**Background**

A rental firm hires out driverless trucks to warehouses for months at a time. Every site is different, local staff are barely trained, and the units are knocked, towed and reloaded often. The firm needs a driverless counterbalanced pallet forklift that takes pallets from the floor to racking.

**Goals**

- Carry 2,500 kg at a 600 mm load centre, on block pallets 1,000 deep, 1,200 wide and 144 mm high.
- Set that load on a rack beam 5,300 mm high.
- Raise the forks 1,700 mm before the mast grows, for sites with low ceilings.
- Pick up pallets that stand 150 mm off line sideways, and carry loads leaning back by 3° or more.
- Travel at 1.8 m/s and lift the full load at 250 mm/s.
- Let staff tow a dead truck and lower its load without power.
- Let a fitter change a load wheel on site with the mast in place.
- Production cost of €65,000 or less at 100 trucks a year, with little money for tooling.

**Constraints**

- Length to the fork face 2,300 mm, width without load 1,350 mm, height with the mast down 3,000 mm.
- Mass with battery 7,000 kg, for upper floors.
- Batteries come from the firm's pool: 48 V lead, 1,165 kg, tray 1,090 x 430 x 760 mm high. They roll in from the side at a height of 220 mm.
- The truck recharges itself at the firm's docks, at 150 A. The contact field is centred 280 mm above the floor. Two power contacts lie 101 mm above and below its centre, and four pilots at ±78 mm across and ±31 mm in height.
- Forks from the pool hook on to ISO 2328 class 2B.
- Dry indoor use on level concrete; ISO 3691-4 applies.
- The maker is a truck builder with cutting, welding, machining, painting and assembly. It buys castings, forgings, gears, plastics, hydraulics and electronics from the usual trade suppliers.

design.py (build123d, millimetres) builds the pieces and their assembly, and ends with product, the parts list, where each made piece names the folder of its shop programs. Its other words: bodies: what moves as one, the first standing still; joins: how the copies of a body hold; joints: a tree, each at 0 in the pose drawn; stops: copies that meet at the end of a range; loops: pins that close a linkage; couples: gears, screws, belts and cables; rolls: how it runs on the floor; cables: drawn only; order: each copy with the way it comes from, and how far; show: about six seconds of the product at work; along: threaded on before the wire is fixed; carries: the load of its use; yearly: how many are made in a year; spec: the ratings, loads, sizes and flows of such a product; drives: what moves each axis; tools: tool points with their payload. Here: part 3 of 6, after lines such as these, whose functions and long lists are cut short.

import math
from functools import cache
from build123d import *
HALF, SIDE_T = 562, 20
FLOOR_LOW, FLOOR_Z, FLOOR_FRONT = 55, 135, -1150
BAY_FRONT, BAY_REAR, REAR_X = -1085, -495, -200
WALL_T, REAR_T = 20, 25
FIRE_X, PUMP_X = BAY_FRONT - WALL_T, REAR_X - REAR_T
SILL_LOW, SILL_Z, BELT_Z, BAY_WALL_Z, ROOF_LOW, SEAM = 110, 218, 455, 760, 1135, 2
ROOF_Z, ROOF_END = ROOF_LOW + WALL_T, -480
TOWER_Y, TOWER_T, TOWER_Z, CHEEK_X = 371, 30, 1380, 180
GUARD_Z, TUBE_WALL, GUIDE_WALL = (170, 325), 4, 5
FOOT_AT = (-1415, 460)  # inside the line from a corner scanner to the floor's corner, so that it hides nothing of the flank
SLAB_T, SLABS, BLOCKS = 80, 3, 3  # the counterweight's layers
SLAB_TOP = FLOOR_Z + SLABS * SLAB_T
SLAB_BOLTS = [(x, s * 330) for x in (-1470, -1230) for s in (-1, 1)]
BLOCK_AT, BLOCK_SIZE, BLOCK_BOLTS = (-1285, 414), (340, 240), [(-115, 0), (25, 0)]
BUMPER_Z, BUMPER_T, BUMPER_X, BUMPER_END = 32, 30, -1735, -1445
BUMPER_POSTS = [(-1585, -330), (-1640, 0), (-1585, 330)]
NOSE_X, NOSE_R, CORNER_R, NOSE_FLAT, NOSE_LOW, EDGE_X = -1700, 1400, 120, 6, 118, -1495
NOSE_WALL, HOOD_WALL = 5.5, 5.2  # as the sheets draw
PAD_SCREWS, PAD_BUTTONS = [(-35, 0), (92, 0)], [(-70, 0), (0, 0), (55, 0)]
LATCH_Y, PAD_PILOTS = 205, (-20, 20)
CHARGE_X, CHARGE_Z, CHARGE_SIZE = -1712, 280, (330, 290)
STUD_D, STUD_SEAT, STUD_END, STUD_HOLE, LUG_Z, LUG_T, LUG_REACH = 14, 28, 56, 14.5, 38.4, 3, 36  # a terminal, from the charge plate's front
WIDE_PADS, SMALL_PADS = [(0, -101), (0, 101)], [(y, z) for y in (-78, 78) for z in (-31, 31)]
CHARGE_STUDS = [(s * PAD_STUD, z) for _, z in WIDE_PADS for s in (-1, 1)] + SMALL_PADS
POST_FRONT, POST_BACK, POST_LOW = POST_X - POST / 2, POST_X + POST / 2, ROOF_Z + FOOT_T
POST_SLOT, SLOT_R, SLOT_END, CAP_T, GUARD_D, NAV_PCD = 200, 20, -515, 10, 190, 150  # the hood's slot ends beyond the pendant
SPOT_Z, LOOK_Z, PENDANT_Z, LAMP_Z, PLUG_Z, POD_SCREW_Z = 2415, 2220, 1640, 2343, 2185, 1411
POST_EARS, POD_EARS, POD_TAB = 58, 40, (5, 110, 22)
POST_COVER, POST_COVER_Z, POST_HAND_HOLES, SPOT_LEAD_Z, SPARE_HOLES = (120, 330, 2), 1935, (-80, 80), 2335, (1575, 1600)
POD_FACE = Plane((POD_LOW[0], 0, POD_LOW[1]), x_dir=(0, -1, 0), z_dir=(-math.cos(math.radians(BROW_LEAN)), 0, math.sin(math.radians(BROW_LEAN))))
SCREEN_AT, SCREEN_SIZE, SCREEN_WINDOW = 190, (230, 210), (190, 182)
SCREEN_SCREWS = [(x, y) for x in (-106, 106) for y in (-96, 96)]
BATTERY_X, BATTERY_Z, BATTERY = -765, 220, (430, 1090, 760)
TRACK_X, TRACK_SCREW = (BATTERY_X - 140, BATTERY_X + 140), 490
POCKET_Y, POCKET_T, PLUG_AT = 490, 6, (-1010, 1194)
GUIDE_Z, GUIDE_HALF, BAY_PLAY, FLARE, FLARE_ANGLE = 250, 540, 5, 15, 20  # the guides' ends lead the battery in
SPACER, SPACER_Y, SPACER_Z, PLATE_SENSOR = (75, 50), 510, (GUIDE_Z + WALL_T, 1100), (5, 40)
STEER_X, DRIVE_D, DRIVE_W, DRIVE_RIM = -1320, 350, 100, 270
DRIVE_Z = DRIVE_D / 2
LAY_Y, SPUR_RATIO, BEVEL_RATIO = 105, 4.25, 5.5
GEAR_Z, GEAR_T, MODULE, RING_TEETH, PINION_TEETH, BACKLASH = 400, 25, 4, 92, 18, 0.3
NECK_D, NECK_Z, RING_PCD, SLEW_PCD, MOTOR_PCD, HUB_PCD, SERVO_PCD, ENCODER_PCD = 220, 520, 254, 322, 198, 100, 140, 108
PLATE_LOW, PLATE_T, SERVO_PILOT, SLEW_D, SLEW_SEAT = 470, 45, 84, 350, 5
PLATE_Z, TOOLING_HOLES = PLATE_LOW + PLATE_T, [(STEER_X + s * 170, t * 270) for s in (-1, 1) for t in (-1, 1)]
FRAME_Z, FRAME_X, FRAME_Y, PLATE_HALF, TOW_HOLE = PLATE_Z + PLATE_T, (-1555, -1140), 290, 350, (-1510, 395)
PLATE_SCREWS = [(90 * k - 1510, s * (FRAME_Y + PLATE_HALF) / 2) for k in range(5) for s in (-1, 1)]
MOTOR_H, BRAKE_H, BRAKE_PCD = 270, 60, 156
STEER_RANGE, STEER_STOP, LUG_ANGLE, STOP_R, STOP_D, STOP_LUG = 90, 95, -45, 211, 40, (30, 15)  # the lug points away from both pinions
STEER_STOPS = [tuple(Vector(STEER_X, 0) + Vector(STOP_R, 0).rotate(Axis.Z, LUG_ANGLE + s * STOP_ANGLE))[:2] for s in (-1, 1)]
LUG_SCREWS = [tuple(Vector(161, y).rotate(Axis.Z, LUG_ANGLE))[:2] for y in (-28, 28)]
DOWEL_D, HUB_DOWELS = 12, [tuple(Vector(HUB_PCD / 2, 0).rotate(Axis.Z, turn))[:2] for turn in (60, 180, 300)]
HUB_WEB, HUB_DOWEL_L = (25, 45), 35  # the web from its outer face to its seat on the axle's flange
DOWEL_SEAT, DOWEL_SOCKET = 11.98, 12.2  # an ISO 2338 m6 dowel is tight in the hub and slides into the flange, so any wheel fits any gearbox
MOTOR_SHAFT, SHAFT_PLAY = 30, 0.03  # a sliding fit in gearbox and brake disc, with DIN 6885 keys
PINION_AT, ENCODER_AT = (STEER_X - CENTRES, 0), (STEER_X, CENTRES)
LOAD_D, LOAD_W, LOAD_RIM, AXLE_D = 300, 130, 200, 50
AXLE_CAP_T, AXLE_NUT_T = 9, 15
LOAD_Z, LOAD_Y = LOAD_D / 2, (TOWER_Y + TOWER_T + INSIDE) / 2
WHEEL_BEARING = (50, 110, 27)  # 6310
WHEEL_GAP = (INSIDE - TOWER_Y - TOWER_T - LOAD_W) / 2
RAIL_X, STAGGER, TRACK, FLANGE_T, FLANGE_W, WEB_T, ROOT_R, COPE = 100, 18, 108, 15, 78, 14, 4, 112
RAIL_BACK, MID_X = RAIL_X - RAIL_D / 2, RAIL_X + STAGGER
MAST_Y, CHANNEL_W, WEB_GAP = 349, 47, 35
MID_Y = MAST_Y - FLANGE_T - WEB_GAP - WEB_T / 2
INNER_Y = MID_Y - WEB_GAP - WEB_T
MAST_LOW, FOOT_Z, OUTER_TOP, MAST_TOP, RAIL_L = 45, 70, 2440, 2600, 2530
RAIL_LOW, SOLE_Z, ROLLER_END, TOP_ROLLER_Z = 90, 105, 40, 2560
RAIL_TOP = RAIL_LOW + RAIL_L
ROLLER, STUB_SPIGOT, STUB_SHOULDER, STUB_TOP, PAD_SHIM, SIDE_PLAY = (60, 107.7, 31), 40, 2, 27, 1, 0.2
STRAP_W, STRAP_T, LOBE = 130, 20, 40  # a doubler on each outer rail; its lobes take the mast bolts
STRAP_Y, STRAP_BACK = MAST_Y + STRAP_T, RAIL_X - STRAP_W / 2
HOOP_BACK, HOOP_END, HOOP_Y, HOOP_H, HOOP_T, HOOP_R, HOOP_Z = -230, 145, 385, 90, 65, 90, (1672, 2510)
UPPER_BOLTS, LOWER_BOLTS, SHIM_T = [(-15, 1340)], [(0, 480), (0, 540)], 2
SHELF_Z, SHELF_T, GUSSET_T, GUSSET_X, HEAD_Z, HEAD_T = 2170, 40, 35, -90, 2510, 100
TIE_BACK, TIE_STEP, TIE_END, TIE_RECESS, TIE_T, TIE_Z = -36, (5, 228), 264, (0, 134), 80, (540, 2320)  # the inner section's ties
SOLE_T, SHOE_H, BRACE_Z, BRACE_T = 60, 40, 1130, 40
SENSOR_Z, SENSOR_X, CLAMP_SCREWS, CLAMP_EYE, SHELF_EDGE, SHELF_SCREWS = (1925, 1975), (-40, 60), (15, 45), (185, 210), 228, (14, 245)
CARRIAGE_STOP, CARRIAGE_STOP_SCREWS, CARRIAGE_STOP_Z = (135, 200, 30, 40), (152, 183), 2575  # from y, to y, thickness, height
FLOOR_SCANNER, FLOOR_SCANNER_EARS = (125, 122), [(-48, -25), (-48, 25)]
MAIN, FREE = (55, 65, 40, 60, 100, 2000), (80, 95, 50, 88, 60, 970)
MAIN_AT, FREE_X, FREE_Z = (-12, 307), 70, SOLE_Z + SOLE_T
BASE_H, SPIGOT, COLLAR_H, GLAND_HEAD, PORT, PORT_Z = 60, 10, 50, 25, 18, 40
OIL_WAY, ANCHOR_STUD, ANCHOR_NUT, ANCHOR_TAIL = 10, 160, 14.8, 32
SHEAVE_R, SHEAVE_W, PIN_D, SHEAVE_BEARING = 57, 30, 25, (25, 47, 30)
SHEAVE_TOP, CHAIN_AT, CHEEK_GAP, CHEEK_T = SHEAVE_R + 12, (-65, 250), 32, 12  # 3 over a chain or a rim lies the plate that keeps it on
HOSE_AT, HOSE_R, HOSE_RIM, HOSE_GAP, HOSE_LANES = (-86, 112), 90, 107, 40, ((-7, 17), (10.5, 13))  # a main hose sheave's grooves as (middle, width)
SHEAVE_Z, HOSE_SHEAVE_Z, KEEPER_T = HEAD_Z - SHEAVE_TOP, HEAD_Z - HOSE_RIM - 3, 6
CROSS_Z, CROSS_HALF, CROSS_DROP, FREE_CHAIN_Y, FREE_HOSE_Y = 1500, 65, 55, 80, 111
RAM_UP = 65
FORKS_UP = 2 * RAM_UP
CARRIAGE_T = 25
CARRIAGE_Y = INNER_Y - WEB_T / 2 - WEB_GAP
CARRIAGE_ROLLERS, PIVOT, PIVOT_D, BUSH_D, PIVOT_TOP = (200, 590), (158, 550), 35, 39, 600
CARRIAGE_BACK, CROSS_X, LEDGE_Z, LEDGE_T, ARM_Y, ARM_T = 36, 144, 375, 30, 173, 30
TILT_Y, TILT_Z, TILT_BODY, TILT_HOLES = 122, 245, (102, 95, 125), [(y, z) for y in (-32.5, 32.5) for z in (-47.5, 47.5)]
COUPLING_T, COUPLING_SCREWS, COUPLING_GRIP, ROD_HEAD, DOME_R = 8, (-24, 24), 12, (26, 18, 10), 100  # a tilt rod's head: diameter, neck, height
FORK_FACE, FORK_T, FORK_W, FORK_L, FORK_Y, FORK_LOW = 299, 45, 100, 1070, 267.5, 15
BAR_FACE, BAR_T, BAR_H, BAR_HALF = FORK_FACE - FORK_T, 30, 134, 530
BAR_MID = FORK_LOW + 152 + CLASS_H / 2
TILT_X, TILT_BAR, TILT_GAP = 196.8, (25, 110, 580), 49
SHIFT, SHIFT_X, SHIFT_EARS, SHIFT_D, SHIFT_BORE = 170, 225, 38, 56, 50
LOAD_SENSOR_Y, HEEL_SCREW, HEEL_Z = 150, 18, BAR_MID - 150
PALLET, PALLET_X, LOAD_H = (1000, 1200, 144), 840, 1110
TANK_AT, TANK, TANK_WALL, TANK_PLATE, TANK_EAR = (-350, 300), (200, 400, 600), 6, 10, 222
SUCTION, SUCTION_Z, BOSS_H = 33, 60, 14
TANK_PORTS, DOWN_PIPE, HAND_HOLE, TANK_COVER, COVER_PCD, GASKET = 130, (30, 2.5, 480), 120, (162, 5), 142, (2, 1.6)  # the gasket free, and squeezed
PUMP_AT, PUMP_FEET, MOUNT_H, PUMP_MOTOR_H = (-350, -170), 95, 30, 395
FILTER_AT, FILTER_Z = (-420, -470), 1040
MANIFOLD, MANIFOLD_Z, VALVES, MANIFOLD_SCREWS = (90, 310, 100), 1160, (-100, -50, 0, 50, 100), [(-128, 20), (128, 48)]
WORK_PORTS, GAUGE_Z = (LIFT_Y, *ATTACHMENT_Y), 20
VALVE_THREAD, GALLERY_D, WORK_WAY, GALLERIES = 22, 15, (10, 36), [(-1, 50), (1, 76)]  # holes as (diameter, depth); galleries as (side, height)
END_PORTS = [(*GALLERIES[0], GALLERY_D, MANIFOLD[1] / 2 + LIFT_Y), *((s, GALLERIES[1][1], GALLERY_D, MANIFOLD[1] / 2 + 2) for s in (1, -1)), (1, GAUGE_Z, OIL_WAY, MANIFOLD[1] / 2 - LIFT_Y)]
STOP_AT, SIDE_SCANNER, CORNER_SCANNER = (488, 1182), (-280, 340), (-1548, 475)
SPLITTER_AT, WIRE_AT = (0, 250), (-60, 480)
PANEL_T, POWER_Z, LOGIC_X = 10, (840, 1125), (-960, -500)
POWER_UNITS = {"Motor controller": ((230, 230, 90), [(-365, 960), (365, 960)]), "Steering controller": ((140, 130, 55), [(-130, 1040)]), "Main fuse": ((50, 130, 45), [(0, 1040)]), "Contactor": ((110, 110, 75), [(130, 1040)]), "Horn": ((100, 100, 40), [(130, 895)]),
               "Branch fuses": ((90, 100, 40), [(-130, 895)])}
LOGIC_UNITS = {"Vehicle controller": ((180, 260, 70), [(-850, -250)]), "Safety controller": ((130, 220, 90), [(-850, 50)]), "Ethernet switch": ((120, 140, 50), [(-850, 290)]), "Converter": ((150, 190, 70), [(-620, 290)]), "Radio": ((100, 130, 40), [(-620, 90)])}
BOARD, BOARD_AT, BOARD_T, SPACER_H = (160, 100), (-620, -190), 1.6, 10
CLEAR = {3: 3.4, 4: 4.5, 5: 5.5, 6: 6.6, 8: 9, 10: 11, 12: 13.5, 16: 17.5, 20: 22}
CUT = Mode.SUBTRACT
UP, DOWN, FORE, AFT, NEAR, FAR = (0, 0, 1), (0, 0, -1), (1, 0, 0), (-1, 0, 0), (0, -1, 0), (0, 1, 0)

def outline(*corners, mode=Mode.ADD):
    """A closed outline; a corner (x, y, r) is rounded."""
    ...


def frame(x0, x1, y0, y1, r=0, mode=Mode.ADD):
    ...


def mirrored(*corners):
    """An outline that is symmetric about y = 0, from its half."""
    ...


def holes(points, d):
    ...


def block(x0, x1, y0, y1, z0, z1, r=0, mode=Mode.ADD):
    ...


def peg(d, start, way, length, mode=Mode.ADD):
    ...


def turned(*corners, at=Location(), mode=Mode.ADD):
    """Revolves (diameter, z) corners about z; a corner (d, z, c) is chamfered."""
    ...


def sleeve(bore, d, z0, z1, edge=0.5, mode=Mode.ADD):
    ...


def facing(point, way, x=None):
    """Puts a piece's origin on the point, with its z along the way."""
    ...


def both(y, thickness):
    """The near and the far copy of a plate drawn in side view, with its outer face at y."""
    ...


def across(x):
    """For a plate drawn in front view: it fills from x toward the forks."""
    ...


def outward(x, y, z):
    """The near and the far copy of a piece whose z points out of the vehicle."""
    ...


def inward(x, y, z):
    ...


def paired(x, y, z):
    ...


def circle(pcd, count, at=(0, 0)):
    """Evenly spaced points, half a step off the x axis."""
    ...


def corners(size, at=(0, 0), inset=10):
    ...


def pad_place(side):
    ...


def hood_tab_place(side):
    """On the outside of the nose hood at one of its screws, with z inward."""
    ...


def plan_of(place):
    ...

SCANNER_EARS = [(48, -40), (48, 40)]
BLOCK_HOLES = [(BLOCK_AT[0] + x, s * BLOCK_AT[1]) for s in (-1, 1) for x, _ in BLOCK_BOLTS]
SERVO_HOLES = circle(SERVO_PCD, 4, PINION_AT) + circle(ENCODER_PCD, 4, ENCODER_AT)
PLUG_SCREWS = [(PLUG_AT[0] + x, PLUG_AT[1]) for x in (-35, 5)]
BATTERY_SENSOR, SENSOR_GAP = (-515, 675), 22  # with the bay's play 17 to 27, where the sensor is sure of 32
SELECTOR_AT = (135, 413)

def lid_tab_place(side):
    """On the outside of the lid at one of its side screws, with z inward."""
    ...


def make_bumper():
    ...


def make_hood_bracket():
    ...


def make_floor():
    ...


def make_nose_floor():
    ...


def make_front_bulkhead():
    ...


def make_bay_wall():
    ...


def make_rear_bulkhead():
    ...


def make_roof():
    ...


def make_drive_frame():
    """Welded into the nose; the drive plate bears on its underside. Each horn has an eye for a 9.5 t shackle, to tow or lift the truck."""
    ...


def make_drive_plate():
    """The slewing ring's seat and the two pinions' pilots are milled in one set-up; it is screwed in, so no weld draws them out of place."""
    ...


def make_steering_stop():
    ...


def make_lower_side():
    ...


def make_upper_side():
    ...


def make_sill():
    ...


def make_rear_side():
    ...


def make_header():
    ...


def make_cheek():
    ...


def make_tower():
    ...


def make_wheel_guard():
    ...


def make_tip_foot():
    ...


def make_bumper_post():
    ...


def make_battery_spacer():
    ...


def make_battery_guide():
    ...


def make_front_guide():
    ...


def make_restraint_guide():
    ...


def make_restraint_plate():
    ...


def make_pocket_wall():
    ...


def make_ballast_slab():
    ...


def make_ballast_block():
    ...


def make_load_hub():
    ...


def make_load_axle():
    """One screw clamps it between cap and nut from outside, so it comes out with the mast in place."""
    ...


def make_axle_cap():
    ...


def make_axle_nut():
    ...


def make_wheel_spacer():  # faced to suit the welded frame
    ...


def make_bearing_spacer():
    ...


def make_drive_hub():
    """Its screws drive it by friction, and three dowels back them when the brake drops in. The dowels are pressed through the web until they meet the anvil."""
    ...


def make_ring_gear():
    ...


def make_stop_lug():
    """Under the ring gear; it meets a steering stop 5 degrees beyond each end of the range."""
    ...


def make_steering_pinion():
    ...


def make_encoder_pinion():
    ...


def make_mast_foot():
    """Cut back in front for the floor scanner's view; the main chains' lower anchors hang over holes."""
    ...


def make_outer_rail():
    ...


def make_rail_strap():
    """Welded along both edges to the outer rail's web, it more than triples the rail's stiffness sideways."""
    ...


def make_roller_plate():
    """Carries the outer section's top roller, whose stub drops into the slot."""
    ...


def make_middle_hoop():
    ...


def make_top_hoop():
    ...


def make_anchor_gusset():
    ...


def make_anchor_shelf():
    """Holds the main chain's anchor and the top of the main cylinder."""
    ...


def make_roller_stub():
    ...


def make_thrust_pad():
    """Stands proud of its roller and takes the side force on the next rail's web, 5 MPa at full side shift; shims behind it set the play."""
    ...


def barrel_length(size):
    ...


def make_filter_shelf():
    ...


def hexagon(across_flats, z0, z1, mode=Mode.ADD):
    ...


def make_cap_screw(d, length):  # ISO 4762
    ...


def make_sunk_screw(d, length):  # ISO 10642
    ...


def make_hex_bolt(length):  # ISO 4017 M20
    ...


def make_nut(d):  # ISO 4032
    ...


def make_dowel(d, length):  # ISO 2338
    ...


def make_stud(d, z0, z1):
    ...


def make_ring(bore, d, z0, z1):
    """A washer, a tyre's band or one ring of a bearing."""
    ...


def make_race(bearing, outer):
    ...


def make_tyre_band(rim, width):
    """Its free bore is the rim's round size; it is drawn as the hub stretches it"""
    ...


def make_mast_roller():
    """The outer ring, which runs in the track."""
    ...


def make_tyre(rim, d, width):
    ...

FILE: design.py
@cache
def make_rubber_mount():
    with BuildPart() as part:
        turned((0, -16), (10, -16), (10, 0), (40, 0), (40, MOUNT_H), (10, MOUNT_H), (10, MOUNT_H - 13), (0, MOUNT_H - 13))
    return part.part


@cache
def make_board_spacer():
    with BuildPart() as part:
        hexagon(5.5, 0, SPACER_H)
        peg(3, (0, 0, 0), DOWN, 6)
        peg(3, (0, 0, SPACER_H), DOWN, 7, CUT)
    return part.part


# Bought units: drive and steering. The gearbox stands on the steering axis, at floor level

SPUR_Z, PINION_R, CROWN_R = (360, 375), LAY_Y / (1 + SPUR_RATIO), 82.5


@cache
def make_gearbox_case():
    with BuildPart() as part:
        peg(200, (0, 62, DRIVE_Z), FAR, 106)
        block(-60, 60, 62, 168, DRIVE_Z, 355, 20)
        peg(290, (0, 0, 353), UP, GEAR_Z - 353)
        peg(196, (0, LAY_Y, 353), UP, 29)
        peg(NECK_D - 0.1, (0, 0, GEAR_Z), UP, NECK_Z - GEAR_Z)
        peg(174, (0, 85, DRIVE_Z), FAR, 60, CUT)
        peg(50.1, (0, 62, DRIVE_Z), FAR, 98, CUT)
        peg(28.1, (0, LAY_Y, 255), UP, 105, CUT)
        for d, y in ((50, 0), (176, LAY_Y)):
            peg(d, (0, y, SPUR_Z[0] - 0.1), UP, 15.2, CUT)
        turned((0, 370), (30.1, 370), (30.1, 470), (50, 470), (50, NECK_Z - 6), (110, NECK_Z - 6), (110, NECK_Z, 1), (114, NECK_Z), (114, NECK_Z + 1), (0, NECK_Z + 1), mode=CUT)
        for x, y in circle(RING_PCD, 8):
            peg(10, (x, y, GEAR_Z), DOWN, 20, CUT)
        for x, y in circle(MOTOR_PCD, 4):
            peg(8, (x, y, NECK_Z), DOWN, 20, CUT)
    return part.part


@cache
def make_gearbox_input():
    with BuildPart() as part:
        low, high = SPUR_Z
        turned((0, low), (2 * PINION_R - 0.2, low), (2 * PINION_R - 0.2, high), (30, high), (30, 471), (44, 471), (44, 512), (MOTOR_SHAFT, 512), (MOTOR_SHAFT, 479), (0, 479))
        block(0, 18.3, -4, 4, 482, 512, mode=CUT)  # keyway
    return part.part


@cache
def make_gearbox_layshaft():
    wheel, (low, high) = 2 * (LAY_Y - PINION_R) - 0.2, SPUR_Z
    with BuildPart() as part:
        turned((0, DRIVE_Z + 60), (120 / BEVEL_RATIO, DRIVE_Z + 60), (2 * CROWN_R / BEVEL_RATIO, DRIVE_Z + CROWN_R), (28, DRIVE_Z + CROWN_R), (28, low), (wheel, low), (wheel, high), (0, high))
    return part.part


@cache
def make_gearbox_axle():
    """Along z from the middle of the wheel."""
    face = lambda r: LAY_Y + r / BEVEL_RATIO + 0.3
    seat = HUB_WEB[1]
    with BuildPart() as part:
        turned((0, 28), (59.9, 28, 1), (59.9, seat), (130, seat), (130, 61.9), (50, 61.9), (50, 125), (116, 125), (120, face(60)), (2 * CROWN_R, face(CROWN_R)), (2 * CROWN_R, 135), (70, 144.9), (50, 144.9), (50, 158), (0, 158))
        for x, y in circle(HUB_PCD, 6):
            peg(12, (x, y, seat), UP, 17, CUT)
        for x, y in HUB_DOWELS:
            peg(DOWEL_SOCKET, (x, y, seat), UP, 17, CUT)
    return part.part


@cache
def make_slewing_inner():
    with BuildPart() as part:
        turned((NECK_D, 0, 1), (290, 0), (290, 20), (298, 26), (290, 32), (290, 45), (NECK_D, 45, 1))
        for x, y in circle(RING_PCD, 8):
            peg(CLEAR[10], (x, y, 0), UP, 45, CUT)
            peg(18, (x, y, 34), UP, 11, CUT)
    return part.part


@cache
def make_slewing_outer():
    with BuildPart() as part:
        turned((290.1, 7), (SLEW_D, 7, 1), (SLEW_D, 50, 1), (290.1, 50), (290.1, 32), (298.1, 26), (290.1, 20))
        for x, y in circle(SLEW_PCD, 8):
            peg(12, (x, y, 50), DOWN, 26, CUT)
    return part.part


@cache
def make_drive_stator():
    with BuildPart() as part:
        turned((30.1, -5), (109.9, -5, 1), (109.9, 0), (NECK_D, 0), (NECK_D, 14), (164, 14), (164, MOTOR_H - 25), (176, MOTOR_H - 25), (176, MOTOR_H, 4), (30.1, MOTOR_H), (30.1, 240), (112, 240), (112, 30), (30.1, 30))
        for z in range(40, 165, 20):
            sleeve(160, 176, z, z + 8)
        block(-145, -70, -45, 45, 170, 255, 8)
        for x, y in circle(MOTOR_PCD, 4):
            peg(CLEAR[8], (x, y, 0), UP, 14, CUT)
        for x, y in circle(BRAKE_PCD, 4):
            peg(6, (x, y, MOTOR_H), DOWN, 14, CUT)
    return part.part

@cache
def make_drive_rotor():
    """Its keyed shaft slides into the gearbox's input with anti-fretting paste, and the brake disc floats on its upper end. The motor's own bearings hold it along the axis."""
    shaft = MOTOR_SHAFT - SHAFT_PLAY
    with BuildPart() as part:
        turned((0, -40), (shaft, -40, 1), (shaft, 30.1), (45, 30.1), (45, 40), (111, 40), (111, 230), (45, 230), (45, 239.9), (shaft, 239.9), (shaft, MOTOR_H + 50, 1), (20, MOTOR_H + 50), (20, MOTOR_H + 90, 1), (0, MOTOR_H + 90))
        for z0, z1 in ((-36, -10), (MOTOR_H + 12.5, MOTOR_H + 25.5)):
            block(11, 18, -3.98, 3.98, z0, z1)  # keys for gearbox and brake
    return part.part


@cache
def make_brake_disc():
    with BuildPart() as part:
        sleeve(MOTOR_SHAFT, 138, 12.2, 25.8, 0.3)
        block(0, 18.3, -4, 4, 12, 26, mode=CUT)
    return part.part


@cache
def make_brake_body():
    """Its stirrup is lifted and latched to free the wheel for towing."""
    with BuildPart() as part:
        with BuildSketch(Plane.XY.offset(32)):
            Circle(97)
            Circle(91, mode=CUT)
            frame(-100, -12, -100, 100, mode=CUT)
        extrude(amount=16)
        peg(10, (0, -97, 40), FAR, 194)
        peg(10, (94, 0, 40), FORE, 30)
        peg(24, (120, 0, 40), FORE, 28)
        peg(170, (0, 0, 0), UP, BRAKE_H, CUT)
        turned((40, 0), (176, 0), (176, BRAKE_H, 3), (32, BRAKE_H), (32, 26), (140, 26), (140, 12), (40, 12))
        for x, y in circle(BRAKE_PCD, 4):
            peg(CLEAR[6], (x, y, 0), UP, BRAKE_H, CUT)
        for y in (-36, 36):
            peg(4, (0, y, BRAKE_H), DOWN, 11, CUT)
    return part.part


@cache
def make_motor_encoder():
    with BuildPart() as part:
        block(-8, 8, -43, 43, 0, 4, 6)
        turned((20.2, 0), (58, 0), (58, 38, 3), (0, 38), (0, 32), (20.2, 32))
        peg(20.2, (0, 0, 0), UP, 10, CUT)
        for y in (-36, 36):
            peg(CLEAR[4], (0, y, 0), UP, 4, CUT)
    return part.part


def servo_flange(d, height, pcd, nose):
    turned((35.1, -nose), (SERVO_PILOT - 0.1, -nose, 1), (SERVO_PILOT - 0.1, 0), (pcd + 20, 0), (pcd + 20, 12, 1), (d, 12), (d, height, 3), (0, height), (0, 40), (35.1, 40))
    for x, y in circle(pcd, 4):
        peg(CLEAR[8], (x, y, 0), UP, 12, CUT)


@cache
def make_steering_motor():
    """Its nose reaches through the drive plate and carries the output bearing 3 above the pinion."""
    with BuildPart() as part:
        servo_flange(115, 150, SERVO_PCD, PLATE_Z - GEAR_Z - GEAR_T - 3)
        turned((0, 150), (100, 150), (100, 320, 4), (0, 320))
        hexagon(13, 320, 340)  # the rotor's upper end, for a hand crank
    return part.part


@cache
def make_steering_encoder():
    with BuildPart() as part:
        servo_flange(60, 95, ENCODER_PCD, 10)
    return part.part


@cache
def make_keyed_shaft():
    low, seat = GEAR_Z - PLATE_Z + 0.5, GEAR_Z + GEAR_T - PLATE_Z
    with BuildPart() as part:
        turned((10, low), (PIN_D - 0.03, low, 1), (PIN_D - 0.03, seat), (35, seat), (35, 39.9), (0, 39.9), (0, low + 20), (10, low + 20))
        block(8, 15.5, -3.98, 3.98, low + 2, seat - 1)
    return part.part


# Bought units: hydraulics


@cache
def make_tilt_barrel():
    """A block cylinder, along z from its back."""
    length, wide, high = TILT_BODY
    with BuildPart() as part:
        block(-wide / 2, wide / 2, -high / 2, high / 2, 0, length, 6)
        turned((0, 20), (63.1, 20), (63.1, 75), (40.1, 75), (40.1, length), (0, length), mode=CUT)
        for x, y in TILT_HOLES:
            peg(17, (x, y, 0), UP, length, CUT)
            peg(26, (x, y, length), DOWN, 17, CUT)
    return part.part


@cache
def make_tilt_rod():
    """With the forks level, 6 into its stroke; it ends in a hardened coupling head, domed in front and coned behind."""
    tip, rim, neck = TILT_X - COUPLING_T - CARRIAGE_BACK - CARRIAGE_T, ROD_HEAD[0] / 2, ROD_HEAD[1] / 2
    edge, back = (rim, tip - DOME_R + math.sqrt(DOME_R ** 2 - rim ** 2)), tip - ROD_HEAD[2]
    with BuildPart() as part:
        with BuildSketch(Plane.XZ):
            with BuildLine():
                Polyline(edge, (rim, back + 1), (neck, back), (neck, tip - 20), (20, tip - 20), (20, 51), (31.5, 51), (31.5, 26), (0, 26), (0, tip))
                TangentArc((0, tip), edge, tangent=(1, 0))
            make_face()
        revolve(axis=Axis.Z)
    return part.part


@cache
def make_shift_barrel():
    """Along y, through its middle."""
    back, room = TILT_X - SHIFT_X, SHIFT + 15
    with BuildPart() as part:
        for y in (ARM_T / 2 - ARM_Y, ARM_Y - ARM_T / 2):
            block(back, back + 15, y - 12, y + 12, -SHIFT_EARS - 10, SHIFT_EARS + 10)
            for z in (-SHIFT_EARS, SHIFT_EARS):
                peg(CLEAR[12], (back, y, z), FORE, 15, CUT)
        peg(SHIFT_D, (0, -260, 0), FAR, 520)
        peg(SHIFT_BORE + 0.1, (0, -room, 0), FAR, 2 * room, CUT)
        peg(20.1, (0, -260, 0), FAR, 520, CUT)
    return part.part


@cache
def make_shift_rod():
    with BuildPart() as part:
        peg(20, (0, -BAR_HALF, 0), FAR, 2 * BAR_HALF)
        peg(SHIFT_BORE, (0, -15, 0), FAR, 30)
        for s in (-1, 1):
            peg(12, (0, s * BAR_HALF, 0), (0, -s, 0), 24, CUT)
    return part.part


@cache
def make_pump_motor():
    with BuildPart() as part:
        block(-115, 115, -115, 115, 0, 15, 20)
        turned((0, 15), (200, 15), (200, PUMP_MOTOR_H, 8), (50, PUMP_MOTOR_H), (50, PUMP_MOTOR_H - 8), (0, PUMP_MOTOR_H - 8))
        block(-45, 45, 90, 165, 260, 350, 8)
        for x, y in corners((2 * PUMP_FEET,) * 2, inset=0):
            peg(CLEAR[10], (x, y, 0), UP, 15, CUT)
        for x in (-68, 68):
            peg(10, (x, 0, PUMP_MOTOR_H), DOWN, 20, CUT)
    return part.part


@cache
def make_gear_pump():
    with BuildPart() as part:
        block(-82, 82, -35, 35, 0, 15, 20)
        block(-50, 50, -45, 45, 0, 125, 20)
        peg(49.9, (0, 0, 0), DOWN, 6)
        peg(36, (0, 45, 70), FAR, 25)
        peg(22, (0, 0, 125), UP, 25)
        for x in (-68, 68):
            peg(CLEAR[10], (x, 0, 0), UP, 15, CUT)
    return part.part


@cache
def make_oil_filter():
    with BuildPart() as part:
        block(-45, 45, -45, 45, -50, 0, 8)
        turned((0, -270), (86, -270, 12), (86, -50), (0, -50))
        for y in (-25, 25):
            peg(8, (0, y, 0), DOWN, 18, CUT)
    return part.part


@cache
def make_eared_box(length, width, height, pitch, ear=8):
    """A small unit with an ear at each end, for M6 screws along x."""
    with BuildPart() as part:
        block(-pitch / 2 - 8, pitch / 2 + 8, -12, 12, 0, ear, 5)
        block(-length / 2, length / 2, -width / 2, width / 2, 0, height, 5)
        for x in (-pitch / 2, pitch / 2):
            peg(CLEAR[6], (x, 0, 0), UP, ear, CUT)
    return part.part


# Bought units: battery, electrics and sensors


@cache
def make_battery_tray():
    x, y, high = BATTERY[0] / 2, BATTERY[1] / 2, BATTERY[2]
    with BuildPart() as part:
        block(-x, x, -y, y, 0, high, 6)
        block(8 - x, x - 8, 8 - y, y - 8, 10, high, mode=CUT)
        for s in (-1, 1):
            with BuildSketch(Plane.XZ.offset(-s * y + 4 * s - 4)):
                outline((-55, high), (-38, high + 26, 6), (38, high + 26, 6), (55, high))
            extrude(amount=8)
            peg(30, (0, s * (y - 8), high - 6), (0, s, 0), 8, CUT)
            block(-115, 110, *sorted((s * y, s * (y + 2))), high - 112, high - 45)
            block(-55, 50, *sorted((s * y, s * (y + 3))), high - 120, high - 112)
            for u, z in corners((250, 44), (-2, high - 78), 0):
                peg(10, (u, s * y, z), (0, s, 0), 3)
    return part.part


@cache
def make_battery_cells():
    x, y, high = BATTERY[0] / 2 - 8, BATTERY[1] / 2 - 8, BATTERY[2] - 30
    pitch = 2 * y / 12
    with BuildPart() as part:
        block(-x, x, -y, y, 10, high)
        with Locations((0, 0, high)):
            with GridLocations(x, pitch, 2, 12):
                Box(x - 6, pitch - 6, 8, align=(Align.CENTER, Align.CENTER, Align.MIN))
                Cylinder(16, 22, align=(Align.CENTER, Align.CENTER, Align.MIN))
            with GridLocations(x + 120, 2 * pitch, 2, 6):
                Box(24, pitch + 24, 18, align=(Align.CENTER, Align.CENTER, Align.MIN))
            with GridLocations(x - 120, 2 * pitch, 2, 5):
                Box(24, pitch + 24, 18, align=(Align.CENTER, Align.CENTER, Align.MIN))
    return part.part


@cache
def make_roller_track():
    high = BATTERY_Z - FLOOR_Z
    with BuildPart() as part:
        block(-40, 40, -530, 530, 0, high - 10)
        block(-35, 35, -530, 530, 5, high, mode=CUT)
        for y in range(-440, 441, 110):
            peg(50, (-35, y, high - 25), FORE, 70)
        for y in (-TRACK_SCREW, TRACK_SCREW):
            peg(CLEAR[10], (0, y, 0), UP, 5, CUT)
    return part.part


def plug_half(x0, x1):
    block(x0, x1, -35, 35, 0, 26, 5)
    for y in (-18, 18):
        peg(32, (x0, y, 18), FORE, x1 - x0)


@cache
def make_battery_socket():
    with BuildPart() as part:
        plug_half(-60, 35)
        for x, _ in PLUG_SCREWS:
            peg(CLEAR[6], (x - PLUG_AT[0], 0, 0), UP, 40, CUT)
            peg(12, (x - PLUG_AT[0], 0, 26), UP, 14, CUT)
        for y in (-18, 18):
            peg(14, (35, y, 18), AFT, 20, CUT)
    return part.part


@cache
def make_battery_plug():
    with BuildPart() as part:
        plug_half(35, 120)
        for y in (-18, 18):
            peg(14, (35, y, 18), AFT, 19)
        with BuildSketch(Plane.XY.offset(32)):
            frame(90, 195, -37, 37, 16)
            frame(80, 187, -29, 29, 9, CUT)
        extrude(amount=8)
        for y in (-33, 33):
            block(92, 118, y - 4, y + 4, 20, 34)
    return part.part


@cache
def make_unit(size):
    """A unit in its case: a base with four holes and a ribbed cover."""
    x, y, high = size[0] / 2, size[1] / 2, size[2]
    with BuildPart() as part:
        block(-x, x, -y, y, 0, 4, 5)
        block(2 - x, x - 2, 20 - y, y - 20, 4, high, 8)
        for u in range(int(20 - x), int(x) - 15, 20):
            block(u - 2, u + 2, 26 - y, y - 26, high - 2, high, mode=CUT)
        for u, v in corners(size):
            peg(CLEAR[6], (u, v, 0), UP, 4, CUT)
    return part.part


@cache
def make_nav_scanner():
    with BuildPart() as part:
        turned((0, 0), (170, 0), (170, 8), (132, 8), (132, 135, 14), (76, 146), (76, 215, 5), (0, 215))
        for x, y in circle(NAV_PCD, 4):
            peg(CLEAR[6], (x, y, 0), UP, 8, CUT)
    return part.part


def post_foot_plate(high):
    block(-POST_EARS - 8, POST_EARS + 8, -high / 2, high / 2, 0, 4, 6)
    for x in (-POST_EARS, POST_EARS):
        peg(CLEAR[6], (x, 0, 0), UP, 4, CUT)


SPOT_AIM = Pos(0, 40, 62) * Rot(50, 0, 0)


@cache
def make_spotlight():
    with BuildPart() as part:
        post_foot_plate(44)
        block(-14, 14, -14, 40, 4, 45, 6)
        turned((0, -25), (92, -25, 10), (92, 55, 3), (74, 55), (74, 50), (0, 50), at=SPOT_AIM)
    return part.part


@cache
def make_spot_lens():
    with BuildPart() as part:
        turned((0, 50), (74, 50), (74, 55), (50, 58), (0, 59))
    return part.part


@cache
def make_look_down_sensor():
    with BuildPart() as part:
        post_foot_plate(125)
        block(-35, 35, -55, -15, 4, 30)
        add(Pos(0, -22, 55) * Rot(-25, 0, 0) * Box(70, 46, 80, mode=Mode.PRIVATE))
        block(-22, 22, 15, 50, 4, 18, 4)
        block(-38, 38, 60, 62.5, 4, 115)  # visor
    return part.part


@cache
def make_pendant():
    with BuildPart() as part:
        post_foot_plate(40)
        block(-42, 42, -75, -20, 0, 48, 8)
        block(-38, 38, -25, 75, 4, 42, 12)
        for x, y in corners((36, 40), (0, 30), 0):
            peg(16, (x, y, 42), UP, 3)
    return part.part


@cache
def make_panel_device(depth, *head):
    """A lamp, button or plug with a 22 mm thread; head: (diameter, z) corners."""
    with BuildPart() as part:
        turned((0, -depth), (22, -depth), (22, 0), *head)
    return part.part


def make_side_lamp():
    return make_panel_device(25, (46, 0), (46, 8), (36, 18), (18, 24), (0, 25))


def make_blanking_plug():
    return make_panel_device(8, (36, 0), (36, 3, 1.5), (0, 3))


def make_signal_lamp():
    return make_panel_device(35, (56, 0), (56, 26), (46, 40), (24, 47), (0, 48))


def make_reset_button():
    return make_panel_device(35, (29, 0), (29, 10, 1), (22, 10), (22, 13, 1), (0, 13))


def make_stop_button():
    return make_panel_device(35, (30, 0), (30, 22), (42, 22), (42, 36), (30, 43), (0, 45))


@cache
def make_stop_box():
    """z points out of the vehicle's back; the button's hole faces x."""
    with BuildPart() as part:
        block(-37, 37, -57, 57, 0, 62, 8)
        peg(22, (37, 0, 33), AFT, 40, CUT)
        peg(16, (-4, 0, 0), UP, 40, CUT)
        for y in (-45, 45):
            peg(CLEAR[6], (0, y, 0), UP, 62, CUT)
            peg(12, (0, y, 40), UP, 22, CUT)
    return part.part


@cache
def make_touchscreen():
    with BuildPart() as part:
        block(-SCREEN_SIZE[0] / 2, SCREEN_SIZE[0] / 2, -SCREEN_SIZE[1] / 2, SCREEN_SIZE[1] / 2, 0, 3, 5)
        block(1 - SCREEN_WINDOW[0] / 2, SCREEN_WINDOW[0] / 2 - 1, 1 - SCREEN_WINDOW[1] / 2, SCREEN_WINDOW[1] / 2 - 1, -12, 0)
        for x, y in SCREEN_SCREWS:
            peg(CLEAR[4], (x, y, 0), UP, 3, CUT)
    return part.part


@cache
def make_key():
    with BuildPart() as part:
        turned((0, -10), (16, -10), (16, 0), (22, 0), (22, 4, 1), (14, 4), (14, 7, 1), (0, 7))
    return part.part


@cache
def make_key_switch():
    """With its key in."""
    with BuildPart() as part:
        turned((0, -10), (16, -10), (16, 0), (22, 0), (22, 12, 2), (0, 12))
        block(-1, 1, -10, 10, 12, 28, 0.5)
    return part.part


@cache
def make_antenna():
    with BuildPart() as part:
        turned((0, -10), (10, -10), (10, 0), (22, 0), (22, 8), (17, 42, 4), (0, 42))
    return part.part


@cache
def make_latch():
    with BuildPart() as part:
        block(-28, 28, -18, 18, 0, 5, 3)
        block(-10, 10, -48, -8, 5, 9, 2)
        block(-10, 10, -48, -44, 1, 5, 1)
        for x in PAD_PILOTS:
            peg(CLEAR[4], (x, 0, 0), UP, 5, CUT)
    return part.part


@cache
def make_latch_keeper():
    with BuildPart() as part:
        block(-28, 28, -17, 17, 0, 4, 3)
        block(-15, 15, 6, 13, 0, 4, mode=CUT)
        for x in PAD_PILOTS:
            peg(CLEAR[4], (x, 0, 0), UP, 4, CUT)
    return part.part


@cache
def make_reflector():
    with BuildPart() as part:
        with BuildSketch():
            frame(-CORNER_R - 4, 0, -23, 23)
            Circle(CORNER_R + 0.1, mode=CUT)
        extrude(amount=50)
    return part.part


@cache
def make_corner_scanner():
    with BuildPart() as part:
        with BuildSketch():
            outline(*mirrored((0, 48), (58, 50, 9)))
            holes(SCANNER_EARS, CLEAR[6])
        extrude(amount=8)
        turned((0, -68), (80, -68, 3), (88, -20), (88, 0), (96, 0), (96, 90, 6), (0, 90))
    return part.part


@cache
def make_floor_scanner():
    """Hangs head down in the mast foot, and scans 50 above the floor, under the carried load."""
    with BuildPart() as part:
        block(-56, 0, -34, 34, 0, 6, 6)
        block(-40, 40, -40, 40, 0, 57, 10)
        turned((0, -38), (62, -38, 3), (70, 0), (0, 0))
        for x, y in FLOOR_SCANNER_EARS:
            peg(CLEAR[6], (x, y, 0), UP, 6, CUT)
    return part.part


@cache
def make_restraint_sensor():
    """Senses only ahead of its face, which is z = 0."""
    with BuildPart() as part:
        turned((0, -70), (18, -70, 1), (18, 0, 1), (0, 0))
    return part.part


@cache
def make_side_scanner():
    with BuildPart() as part:
        block(-52, 52, -52, 52, 0, 8, 10)
        turned((0, 8), (92, 8), (92, 20), (74, 22), (74, 40), (82, 42), (82, 50, 3), (0, 50))
        for x, y in corners((104, 104)):
            peg(CLEAR[6], (x, y, 0), UP, 8, CUT)
    return part.part


def heel_flange():
    block(0, 8, -30, 30, -70, 14)
    for y in (-HEEL_SCREW, HEEL_SCREW):
        peg(CLEAR[6], (0, y, 0), FORE, 8, CUT)


@cache
def make_fork_scanner():
    with BuildPart() as part:
        heel_flange()
        turned((0, -180), (66, -180, 4), (72, -130), (80, -130), (80, -60, 4), (0, -60), at=Pos(4, 0, 0))
    return part.part


@cache
def make_load_sensor():
    with BuildPart() as part:
        heel_flange()
        block(-34, 43, -35, 35, -195, -60, 6)
    return part.part


@cache
def make_mast_sensor():
    """Its x is the vehicle's on the near side, and its upper screw is at y = 0."""
    with BuildPart() as part:
        block(-20, 20, -100, 15, 0, 6, 5)
        with BuildSketch():
            outline((SENSOR_X[0], -198, 4), (SENSOR_X[1], -198, 25), (SENSOR_X[1], -80, 25), (SENSOR_X[0], -80, 4))
        extrude(amount=110)
        for x, way in zip(SENSOR_X, (FORE, AFT)):
            peg(44, (x, -139, 70), way, 6, CUT)
        for y, z in corners((64, 70), (-139, 60), 0):
            peg(9, (SENSOR_X[0], y, z), AFT, 3)
        for z in SENSOR_Z:
            peg(CLEAR[8], (0, z - SENSOR_Z[1], 0), UP, 6, CUT)
    return part.part


# The load


@cache
def make_pallet():
    x, y, high = PALLET[0] / 2, PALLET[1] / 2, PALLET[2]
    with BuildPart() as part:
        for v in (50 - y, 0, y - 50):
            for u in (72 - x, 0, x - 72):
                block(u - 72, u + 72, v - 50, v + 50, 0, high - 44)
        for u in (72 - x, 0, x - 72):
            block(u - 72, u + 72, -y, y, high - 44, high - 22)
        for k in range(-3, 4):
            block(-x, x, k * (y - 66) / 3 - 66, k * (y - 66) / 3 + 66, high - 22, high)
    return part.part


@cache
def make_cartons():
    size = (300, 390, LOAD_H / 3)
    with BuildPart() as part:
        block(-1.5 * size[0] + 6, 1.5 * size[0] - 6, -1.5 * size[1] + 6, 1.5 * size[1] - 6, 0, LOAD_H - 6)
        for layer in range(3):
            with Locations((0, 0, layer * size[2])):
                with GridLocations(*size[:2], 3, 3):
                    Box(size[0] - 4, size[1] - 4, size[2] - 3, align=(Align.CENTER, Align.CENTER, Align.MIN))
    return part.part


# Where things stand

SIDES = (-1, 1)
STEER = Pos(STEER_X, 0, 0)
DRIVE = facing((STEER_X, 0, DRIVE_Z), FAR, FORE)
MOTOR = Pos(STEER_X, 0, NECK_Z)
SERVOS = [Pos(*PINION_AT, 0) * Rot(0, 0, 180 / PINION_TEETH), Pos(*ENCODER_AT, 0)]
WHEELS = outward(0, LOAD_Y, LOAD_Z)
RAISED = Pos(0, 0, FORKS_UP)
BARS = [RAISED * Pos(0, 0, BAR_MID), RAISED * Pos(0, 0, BAR_MID) * Rot(180, 0, 0)]
MAINS, FREE_AT = paired(*MAIN_AT, FOOT_Z), Pos(FREE_X, 0, FREE_Z)
CROSS = Pos(FREE_X, 0, CROSS_Z + RAM_UP)
CHAIN_PINS, HOSE_PINS = outward(*CHAIN_AT, SHEAVE_Z), [facing((HOSE_AT[0], s * HOSE_AT[1], HOSE_SHEAVE_Z), FORE, FAR) for s in SIDES]
CHAIN_SHEAVES = CHAIN_PINS + [CROSS * p for p in outward(0, FREE_CHAIN_Y, 0)]
HOSE_SHEAVES = [CROSS * p for p in outward(0, FREE_HOSE_Y, 0)]
TILT_COUPLINGS = [RAISED * facing((TILT_X, s * TILT_Y, TILT_Z), AFT, UP) for s in SIDES]
TILT_CYLINDERS = [RAISED * across(CARRIAGE_BACK + CARRIAGE_T) * Pos(s * TILT_Y, TILT_Z) for s in SIDES]
STUBS = (inward(MID_X, MAST_Y - FLANGE_T, TOP_ROLLER_Z) + outward(RAIL_X, MID_Y + WEB_T / 2, RAIL_LOW + ROLLER_END) + inward(RAIL_X, MID_Y - WEB_T / 2, RAIL_TOP - ROLLER_END)
         + outward(MID_X, INNER_Y + WEB_T / 2, RAIL_LOW + ROLLER_END) + [RAISED * p for z in CARRIAGE_ROLLERS for p in outward(RAIL_X, CARRIAGE_Y, z)])
ROLLERS = [p * Pos(0, 0, STUB_SHOULDER + ROLLER[2] / 2) for p in STUBS]
PIN_ENDS = ([Pos(*plan_of(p), GEAR_Z) * Rot(180, 0, 0) for p in SERVOS] + [p * Pos(0, 0, gap / 2 + CHEEK_T) for pins, gap in ((CHAIN_PINS, CHEEK_GAP), (HOSE_PINS, HOSE_GAP)) for p in pins]
            + [CROSS * p for p in outward(0, FREE_HOSE_Y + CHEEK_GAP / 2, 0)])
CARRIAGE_STOPS = [across(RAIL_BACK) * Pos(0, CARRIAGE_STOP_Z) * Rot(0, 0, 90 - 90 * s) for s in SIDES]
ANCHOR_SEATS = (paired(CHAIN_AT[0] - SHEAVE_R, CHAIN_AT[1], SHELF_Z + SHELF_T) + paired(CHAIN_AT[0] + SHEAVE_R, CHAIN_AT[1], FREE_Z)
                + paired(FREE_X - SHEAVE_R, FREE_CHAIN_Y, BRACE_Z + BRACE_T) + paired(FREE_X + SHEAVE_R - 2, FREE_CHAIN_Y, LEDGE_Z + FORKS_UP))
ANCHOR_GRIPS = [t for t in (SHELF_T, SOLE_T, BRACE_T, LEDGE_T) for _ in SIDES]
# A chain's rear anchor stands off its plate, so that its nuts can take up 3% of stretch; its front anchor is drawn down on the plate
ANCHORS = [p * Pos(0, 0, ANCHOR_STUD - grip - ANCHOR_TAIL if k % 4 < 2 else 0) for k, (p, grip) in enumerate(zip(ANCHOR_SEATS, ANCHOR_GRIPS))]
CLAMP = Pos(TIE_BACK, 0, SOLE_Z) * Rot(0, 0, 180)
SHELF_CLAMPS = [Pos(HOSE_AT[0], s * SHELF_SCREWS[1], SHELF_Z + SHELF_T) * Rot(0, 0, 90 - 90 * s) for s in SIDES]
MAST_BOLTS = [p for x, z in UPPER_BOLTS + LOWER_BOLTS for p in outward(x, TOWER_Y + TOWER_T, z)]
CHARGE = across(CHARGE_X) * Pos(0, CHARGE_Z)
TERMINALS = [CHARGE * Pos(x, y) for x, y in CHARGE_STUDS]
# One stud of each wide contact has a lug, which points inward; the pilots' lugs point outward
POWER_LUGS = [TERMINALS[0] * Pos(0, 0, LUG_Z), TERMINALS[3] * Pos(0, 0, LUG_Z) * Rot(0, 0, 180)]
PILOT_LUGS = [CHARGE * Pos(x, y, LUG_Z) * Rot(0, 0, 180 * (x < 0)) for x, y in SMALL_PADS]
POWER, LOGIC = across(FIRE_X - PANEL_T), Pos(0, 0, ROOF_Z + PANEL_T)
BLOCK_AT_WALL = Pos(PUMP_X - MANIFOLD[0] / 2, 0, MANIFOLD_Z)
TANK_PLACE, PUMP = Pos(*TANK_AT, FLOOR_Z), Pos(*PUMP_AT, FLOOR_Z + MOUNT_H)
TANK_TOP = TANK_PLACE * Pos(0, 0, 2 * TANK_PLATE + TANK[2])
SUCTION_AT = TANK_PLACE * facing((0, -TANK[1] / 2, TANK_PLATE + SUCTION_Z), NEAR, UP)
LIFT_PORTS = [facing((MAIN_AT[0] - MAIN[1] / 2, s * MAIN_AT[1], FOOT_Z + PORT_Z), AFT, UP) for s in SIDES] + [facing((FREE_X - FREE[1] / 2, 0, FREE_Z + PORT_Z), AFT, NEAR)]
ELBOWS = ([BLOCK_AT_WALL * facing((0, y, 0), DOWN, AFT) for y in WORK_PORTS] + [BLOCK_AT_WALL * facing((0, s * MANIFOLD[1] / 2, z), (0, s, 0), AFT) for s, z in GALLERIES]
          + [TANK_TOP * facing((0, TANK_PORTS, 0), UP, AFT)])
GALLERY_PLUG, GAUGE = (BLOCK_AT_WALL * facing((0, s * MANIFOLD[1] / 2, z), (0, s, 0), AFT) for s, z, *_ in END_PORTS[2:])
STOP_BOXES = [facing((REAR_X, s * STOP_AT[0], STOP_AT[1]), FORE, (0, s, 0)) for s in SIDES]
POST_UNITS = [facing((POST_FRONT, 0, SPOT_Z), AFT, NEAR), facing((POST_FRONT, 0, LOOK_Z), AFT, NEAR), facing((POST_BACK, 0, PENDANT_Z), FORE, FAR)]
REAR_UNITS = [facing((REAR_X, *at), FORE, FAR) for at in (SPLITTER_AT, WIRE_AT)]
SELECTORS = [RAISED * facing((CROSS_X, s * SELECTOR_AT[0], SELECTOR_AT[1]), AFT, UP) for s in SIDES]
BAY_SENSOR = facing((BAY_REAR, *BATTERY_SENSOR), AFT, UP)
SPACERS = paired(BAY_FRONT + SPACER[0] / 2, SPACER_Y, SPACER_Z[0])
RESTRAINT_AT = (BAY_FRONT + SPACER[0] / 2 + PLATE_SENSOR[0], SPACER_Y + SPACER[1] / 2 + 10, SPACER_Z[0] + PLATE_SENSOR[1])  # 3 from the plate, and 23 from any other steel
POST_COVER_AT = facing((POST_FRONT, 0, POST_COVER_Z), AFT, NEAR)
HOOD_TABS, LID_TABS = [hood_tab_place(s) for s in SIDES], [lid_tab_place(s) for s in SIDES]
FREE_WIRE = facing((-5, 0, BRACE_Z + BRACE_T), UP, FAR)
PLUG = facing((PLUG_AT[0], -POCKET_Y - POCKET_T, PLUG_AT[1]), NEAR, FORE)
SCREEN = Location(POD_FACE) * Pos(0, SCREEN_AT)
HEELS = [Pos(BAR_FACE, y, HEEL_Z + FORKS_UP) for y in (-LOAD_SENSOR_Y, 0, LOAD_SENSOR_Y)]
PALLET_Z = FORK_LOW + FORK_T + FORKS_UP - (PALLET[2] - 44)


def on_power(name):
    return [facing((FIRE_X - PANEL_T, *at), AFT, NEAR) for at in POWER_UNITS[name][1]]


def on_logic(name):
    return [LOGIC * Pos(*at) for at in LOGIC_UNITS[name][1]]


def cylinder_places(size, level):
    """Where the parts of a lift cylinder begin: its barrel, its collar and gland, its piston, its rod."""
    out = 0 if size == MAIN else RAM_UP
    z = {"barrel": BASE_H, "collar": BASE_H + barrel_length(size), "piston": BASE_H + SPIGOT + out, "rod": BASE_H + SPIGOT + out + size[4]}[level]
    return [p * Pos(0, 0, z) for p in (MAINS if size == MAIN else [FREE_AT])]


def ears(places, pitch, high):
    return [p * Pos(s * pitch / 2, 0, high) for p in places for s in SIDES]


MAIN_COLLARS = [p * Rot(0, 0, -90 * s) for p, s in zip(cylinder_places(MAIN, "collar"), SIDES)]


if __name__ == "__main__":
    wiper = COLLAR_H + GLAND_HEAD
    assembly = Compound(children=[
        Pos(0, 0, FLOOR_LOW) * make_floor(),  # Floor-1
        Pos(0, 0, FLOOR_Z - WALL_T) * make_nose_floor(),  # Nose floor-1
        across(FIRE_X) * make_front_bulkhead(),  # Front bulkhead-1
        across(BAY_REAR) * make_bay_wall(),  # Bay wall-1
        across(PUMP_X) * make_rear_bulkhead(),  # Rear bulkhead-1
        Pos(0, 0, ROOF_LOW) * make_roof(),  # Roof-1
        Pos(0, 0, PLATE_Z) * make_drive_frame(),  # Drive frame-1
        Pos(0, 0, PLATE_LOW) * make_drive_plate(),  # Drive plate-1
        *[Pos(x, y, FRAME_Z) * make_sunk_screw(12, 70) for x, y in PLATE_SCREWS],  # Drive plate screw
        *[Pos(x, y, GEAR_Z - STOP_LUG[1]) * make_steering_stop() for x, y in STEER_STOPS],  # Steering stop
        *[Pos(x, y, PLATE_Z) * make_cap_screw(16, 70) for x, y in STEER_STOPS],  # Steering stop screw
        *[p * make_lower_side() for p in both(HALF, SIDE_T)],  # Lower side
        *[p * make_upper_side() for p in both(HALF, SIDE_T)],  # Upper side
        *[p * make_sill() for p in both(HALF, SIDE_T)],  # Sill
        *[p * make_rear_side() for p in both(HALF, SIDE_T)],  # Rear side
        *[p * make_header() for p in both(HALF, SIDE_T)],  # Header
        *[p * make_cheek() for p in both(HALF, SIDE_T)],  # Cheek
        *[p * make_tower() for p in both(TOWER_Y + TOWER_T, TOWER_T)],  # Tower
        *[p * Rot(0, 90, 0) * make_wheel_guard() for p in paired(CHEEK_X - WALL_T - 3, LOAD_Y, sum(GUARD_Z) / 2)],  # Wheel guard
        *[p * make_tip_foot() for p in paired(*FOOT_AT, FLOOR_Z - WALL_T - 90)],  # Tip foot

        *[Pos(x, y, BUMPER_Z + BUMPER_T) * make_bumper_post() for x, y in BUMPER_POSTS],  # Bumper post
        *[p * make_battery_spacer() for p in SPACERS],  # Battery spacer
        Pos(BAY_REAR, 0, GUIDE_Z) * Rot(0, 0, 180) * make_battery_guide(),  # Battery guide-1
        Pos(BAY_FRONT, 0, GUIDE_Z) * make_front_guide(),  # Front guide-1
        *[p * Rot(0, 0, turn) * make_restraint_guide() for x, turn in ((BAY_FRONT, -90), (BAY_REAR, 90)) for p in paired(x, HALF - SIDE_T / 2, SILL_Z)],  # Restraint guide
        *[p * make_pocket_wall() for p in both(POCKET_Y + POCKET_T, POCKET_T)],  # Pocket wall
        *[pad_place(s) * Pos(u, 0, -HOOD_WALL) * Rot(0, 0, 90 - 90 * s) * make_hood_bracket() for s in SIDES for u, _ in PAD_SCREWS],  # Hood bracket
        Pos(*FILTER_AT, FILTER_Z) * make_filter_shelf(),  # Filter shelf-1
        *[p * make_restraint_plate() for p in both(HALF - 6, 8)],  # Restraint plate
        *[Pos(0, 0, FLOOR_Z + k * SLAB_T) * make_ballast_slab() for k in range(SLABS)],  # Ballast slab
        *[facing((x, y, FLOOR_Z - WALL_T), DOWN) * make_hex_bolt(280) for x, y in SLAB_BOLTS],  # Slab bolt
        *[Pos(x, y, SLAB_TOP) * make_nut(20) for x, y in SLAB_BOLTS],  # Slab nut
        *[p * make_ballast_block() for k in range(BLOCKS) for p in paired(*BLOCK_AT, FRAME_Z + k * SLAB_T)],  # Ballast block
        *[Pos(x, y, FRAME_Z + BLOCKS * SLAB_T + 20) * make_stud(20, -300, 0) for x, y in BLOCK_HOLES],  # Block stud
        *[Pos(x, y, FRAME_Z + BLOCKS * SLAB_T) * make_nut(20) for x, y in BLOCK_HOLES],  # Block nut
        Pos(0, 0, BUMPER_Z) * make_bumper(),  # Bumper-1
        *[facing((x, y, BUMPER_Z), DOWN) * make_sunk_screw(12, 50) for x, y in BUMPER_POSTS],  # Bumper screw
        # Drive and steering
        STEER * make_gearbox_case(),  # Gearbox case-1
        STEER * make_gearbox_input(),  # Gearbox input-1
        STEER * Pos(0, LAY_Y, 0) * make_gearbox_layshaft(),  # Gearbox layshaft-1
        DRIVE * make_gearbox_axle(),  # Gearbox axle-1
        DRIVE * make_drive_hub(),  # Drive hub-1
        DRIVE * make_tyre(DRIVE_RIM, DRIVE_D, DRIVE_W),  # Drive tyre-1
        DRIVE * make_tyre_band(DRIVE_RIM, DRIVE_W),  # Drive tyre band-1
        *[DRIVE * facing((x, y, HUB_WEB[0]), DOWN) * make_cap_screw(12, 35) for x, y in circle(HUB_PCD, 6)],  # Hub screw
        *[DRIVE * Pos(x, y, HUB_WEB[0]) * make_dowel(DOWEL_D, HUB_DOWEL_L) for x, y in HUB_DOWELS],  # Hub dowel
        STEER * Pos(0, 0, GEAR_Z) * make_ring_gear(),  # Ring gear-1
        STEER * Pos(0, 0, GEAR_Z - STOP_LUG[1]) * make_stop_lug(),  # Stop lug-1
        *[STEER * facing((x, y, GEAR_Z - STOP_LUG[1]), DOWN) * make_cap_screw(12, 35) for x, y in LUG_SCREWS],  # Lug screw
        STEER * Pos(0, 0, GEAR_Z + GEAR_T) * make_slewing_inner(),  # Slewing inner ring-1
        STEER * Pos(0, 0, GEAR_Z + GEAR_T) * make_slewing_outer(),  # Slewing outer ring-1
        *[STEER * Pos(x, y, GEAR_Z + GEAR_T + 34) * make_cap_screw(10, 75) for x, y in circle(RING_PCD, 8)],  # Ring screw
        *[STEER * Pos(x, y, PLATE_Z) * make_cap_screw(12, 60) for x, y in circle(SLEW_PCD, 8)],  # Slewing screw
        MOTOR * make_drive_stator(),  # Drive stator-1
        MOTOR * make_drive_rotor(),  # Drive rotor-1
        *[MOTOR * Pos(x, y, 14) * make_cap_screw(8, 30) for x, y in circle(MOTOR_PCD, 4)],  # Motor screw
        MOTOR * Pos(0, 0, MOTOR_H) * make_brake_body(),  # Brake body-1
        MOTOR * Pos(0, 0, MOTOR_H) * make_brake_disc(),  # Brake disc-1
        *[MOTOR * Pos(x, y, MOTOR_H + BRAKE_H) * make_cap_screw(6, 70) for x, y in circle(BRAKE_PCD, 4)],  # Brake screw
        MOTOR * Pos(0, 0, MOTOR_H + BRAKE_H) * make_motor_encoder(),  # Motor encoder-1
        *[MOTOR * p * make_cap_screw(4, 12) for p in paired(0, 36, MOTOR_H + BRAKE_H + 4)],  # Encoder screw
        Pos(*PINION_AT, PLATE_Z) * make_steering_motor(),  # Steering motor-1
        SERVOS[0] * Pos(0, 0, PLATE_Z) * make_keyed_shaft(),  # Steering shaft-1
        SERVOS[0] * Pos(0, 0, GEAR_Z) * make_steering_pinion(),  # Steering pinion-1
        Pos(*ENCODER_AT, PLATE_Z) * make_steering_encoder(),  # Steering encoder-1
        SERVOS[1] * Pos(0, 0, PLATE_Z) * make_keyed_shaft(),  # Encoder shaft-1
        SERVOS[1] * Pos(0, 0, GEAR_Z) * make_encoder_pinion(),  # Encoder pinion-1
        *[Pos(x, y, PLATE_Z + 12) * make_cap_screw(8, 30) for x, y in SERVO_HOLES],  # Servo screw
        *[p * make_ring(10.5, 36, 0, 4) for p in PIN_ENDS],  # End washer
        *[p * Pos(0, 0, 4) * make_cap_screw(10, 20) for p in PIN_ENDS],  # End screw
        # Load wheels
        *[p * make_load_hub() for p in WHEELS],  # Load hub
        *[p * make_tyre(LOAD_RIM, LOAD_D, LOAD_W) for p in WHEELS],  # Load tyre
        *[p * make_tyre_band(LOAD_RIM, LOAD_W) for p in WHEELS],  # Load tyre band
        *[p * Pos(0, 0, s * (LOAD_W - WHEEL_BEARING[2]) / 2) * make_race(WHEEL_BEARING, False) for p in WHEELS for s in SIDES],  # Wheel bearing inner
        *[p * Pos(0, 0, s * (LOAD_W - WHEEL_BEARING[2]) / 2) * make_race(WHEEL_BEARING, True) for p in WHEELS for s in SIDES],  # Wheel bearing outer
        *[p * Pos(0, 0, WHEEL_BEARING[2] - LOAD_W / 2) * make_bearing_spacer() for p in WHEELS],  # Bearing spacer
        *[p * Pos(0, 0, z) * make_wheel_spacer() for p in WHEELS for z in (-LOAD_W / 2 - WHEEL_GAP, LOAD_W / 2)],  # Wheel spacer
        *[p * make_load_axle() for p in outward(0, TOWER_Y, LOAD_Z)],  # Load axle
        *[p * make_axle_cap() for p in outward(0, HALF, LOAD_Z)],  # Axle cap
        *[p * make_axle_nut() for p in inward(0, TOWER_Y, LOAD_Z)],  # Axle nut
        *[p * make_cap_screw(12, 220) for p in outward(0, HALF + AXLE_CAP_T, LOAD_Z)],  # Axle screw
        # Outer mast
        Pos(0, 0, MAST_LOW) * make_mast_foot(),  # Mast foot-1
        *[Pos(RAIL_X, s * MAST_Y, FOOT_Z) * Rot(0, 0, 90 + 90 * s) * make_outer_rail() for s in SIDES],  # Outer rail
        *[p * make_roller_plate() for p in both(MAST_Y, FLANGE_T)],  # Roller plate
        Pos(0, 0, HOOP_Z[0]) * make_middle_hoop(),  # Middle hoop-1
        Pos(0, 0, HOOP_Z[1]) * make_top_hoop(),  # Top hoop-1
        *[p * make_rail_strap() for p in both(STRAP_Y, STRAP_T)],  # Rail strap
        *[p * make_anchor_gusset() for p in both(MAST_Y + GUSSET_T, GUSSET_T)],  # Anchor gusset
        *[p * make_anchor_shelf() for p in (Pos(0, 0, SHELF_Z + SHELF_T) * Rot(180, 0, 0), Pos(0, 0, SHELF_Z))],  # Anchor shelf
        *[p * Pos(0, 0, -TOWER_T) * make_ring(22, 45, -SHIM_T, 0) for p in MAST_BOLTS],  # Mast shim
        *[p * make_ring(21, 37, 0, 3) for p in MAST_BOLTS],  # Mast washer
        *[p * Pos(0, 0, 3) * make_hex_bolt(55) for p in MAST_BOLTS],  # Mast bolt
        *[p * make_roller_stub() for p in STUBS],  # Roller stub
        *[p * make_race(ROLLER, False) for p in ROLLERS],  # Mast roller inner
        *[p * make_mast_roller() for p in ROLLERS],  # Mast roller
        *[p * make_ring(20, 58, STUB_TOP, STUB_TOP + PAD_SHIM) for p in STUBS],  # Pad shim
        *[p * Pos(0, 0, STUB_TOP + PAD_SHIM) * make_thrust_pad() for p in STUBS],  # Thrust pad
        *[p * make_sunk_screw(12, 70) for p in outward(MID_X, HOOP_Y, TOP_ROLLER_Z)],  # Stub screw
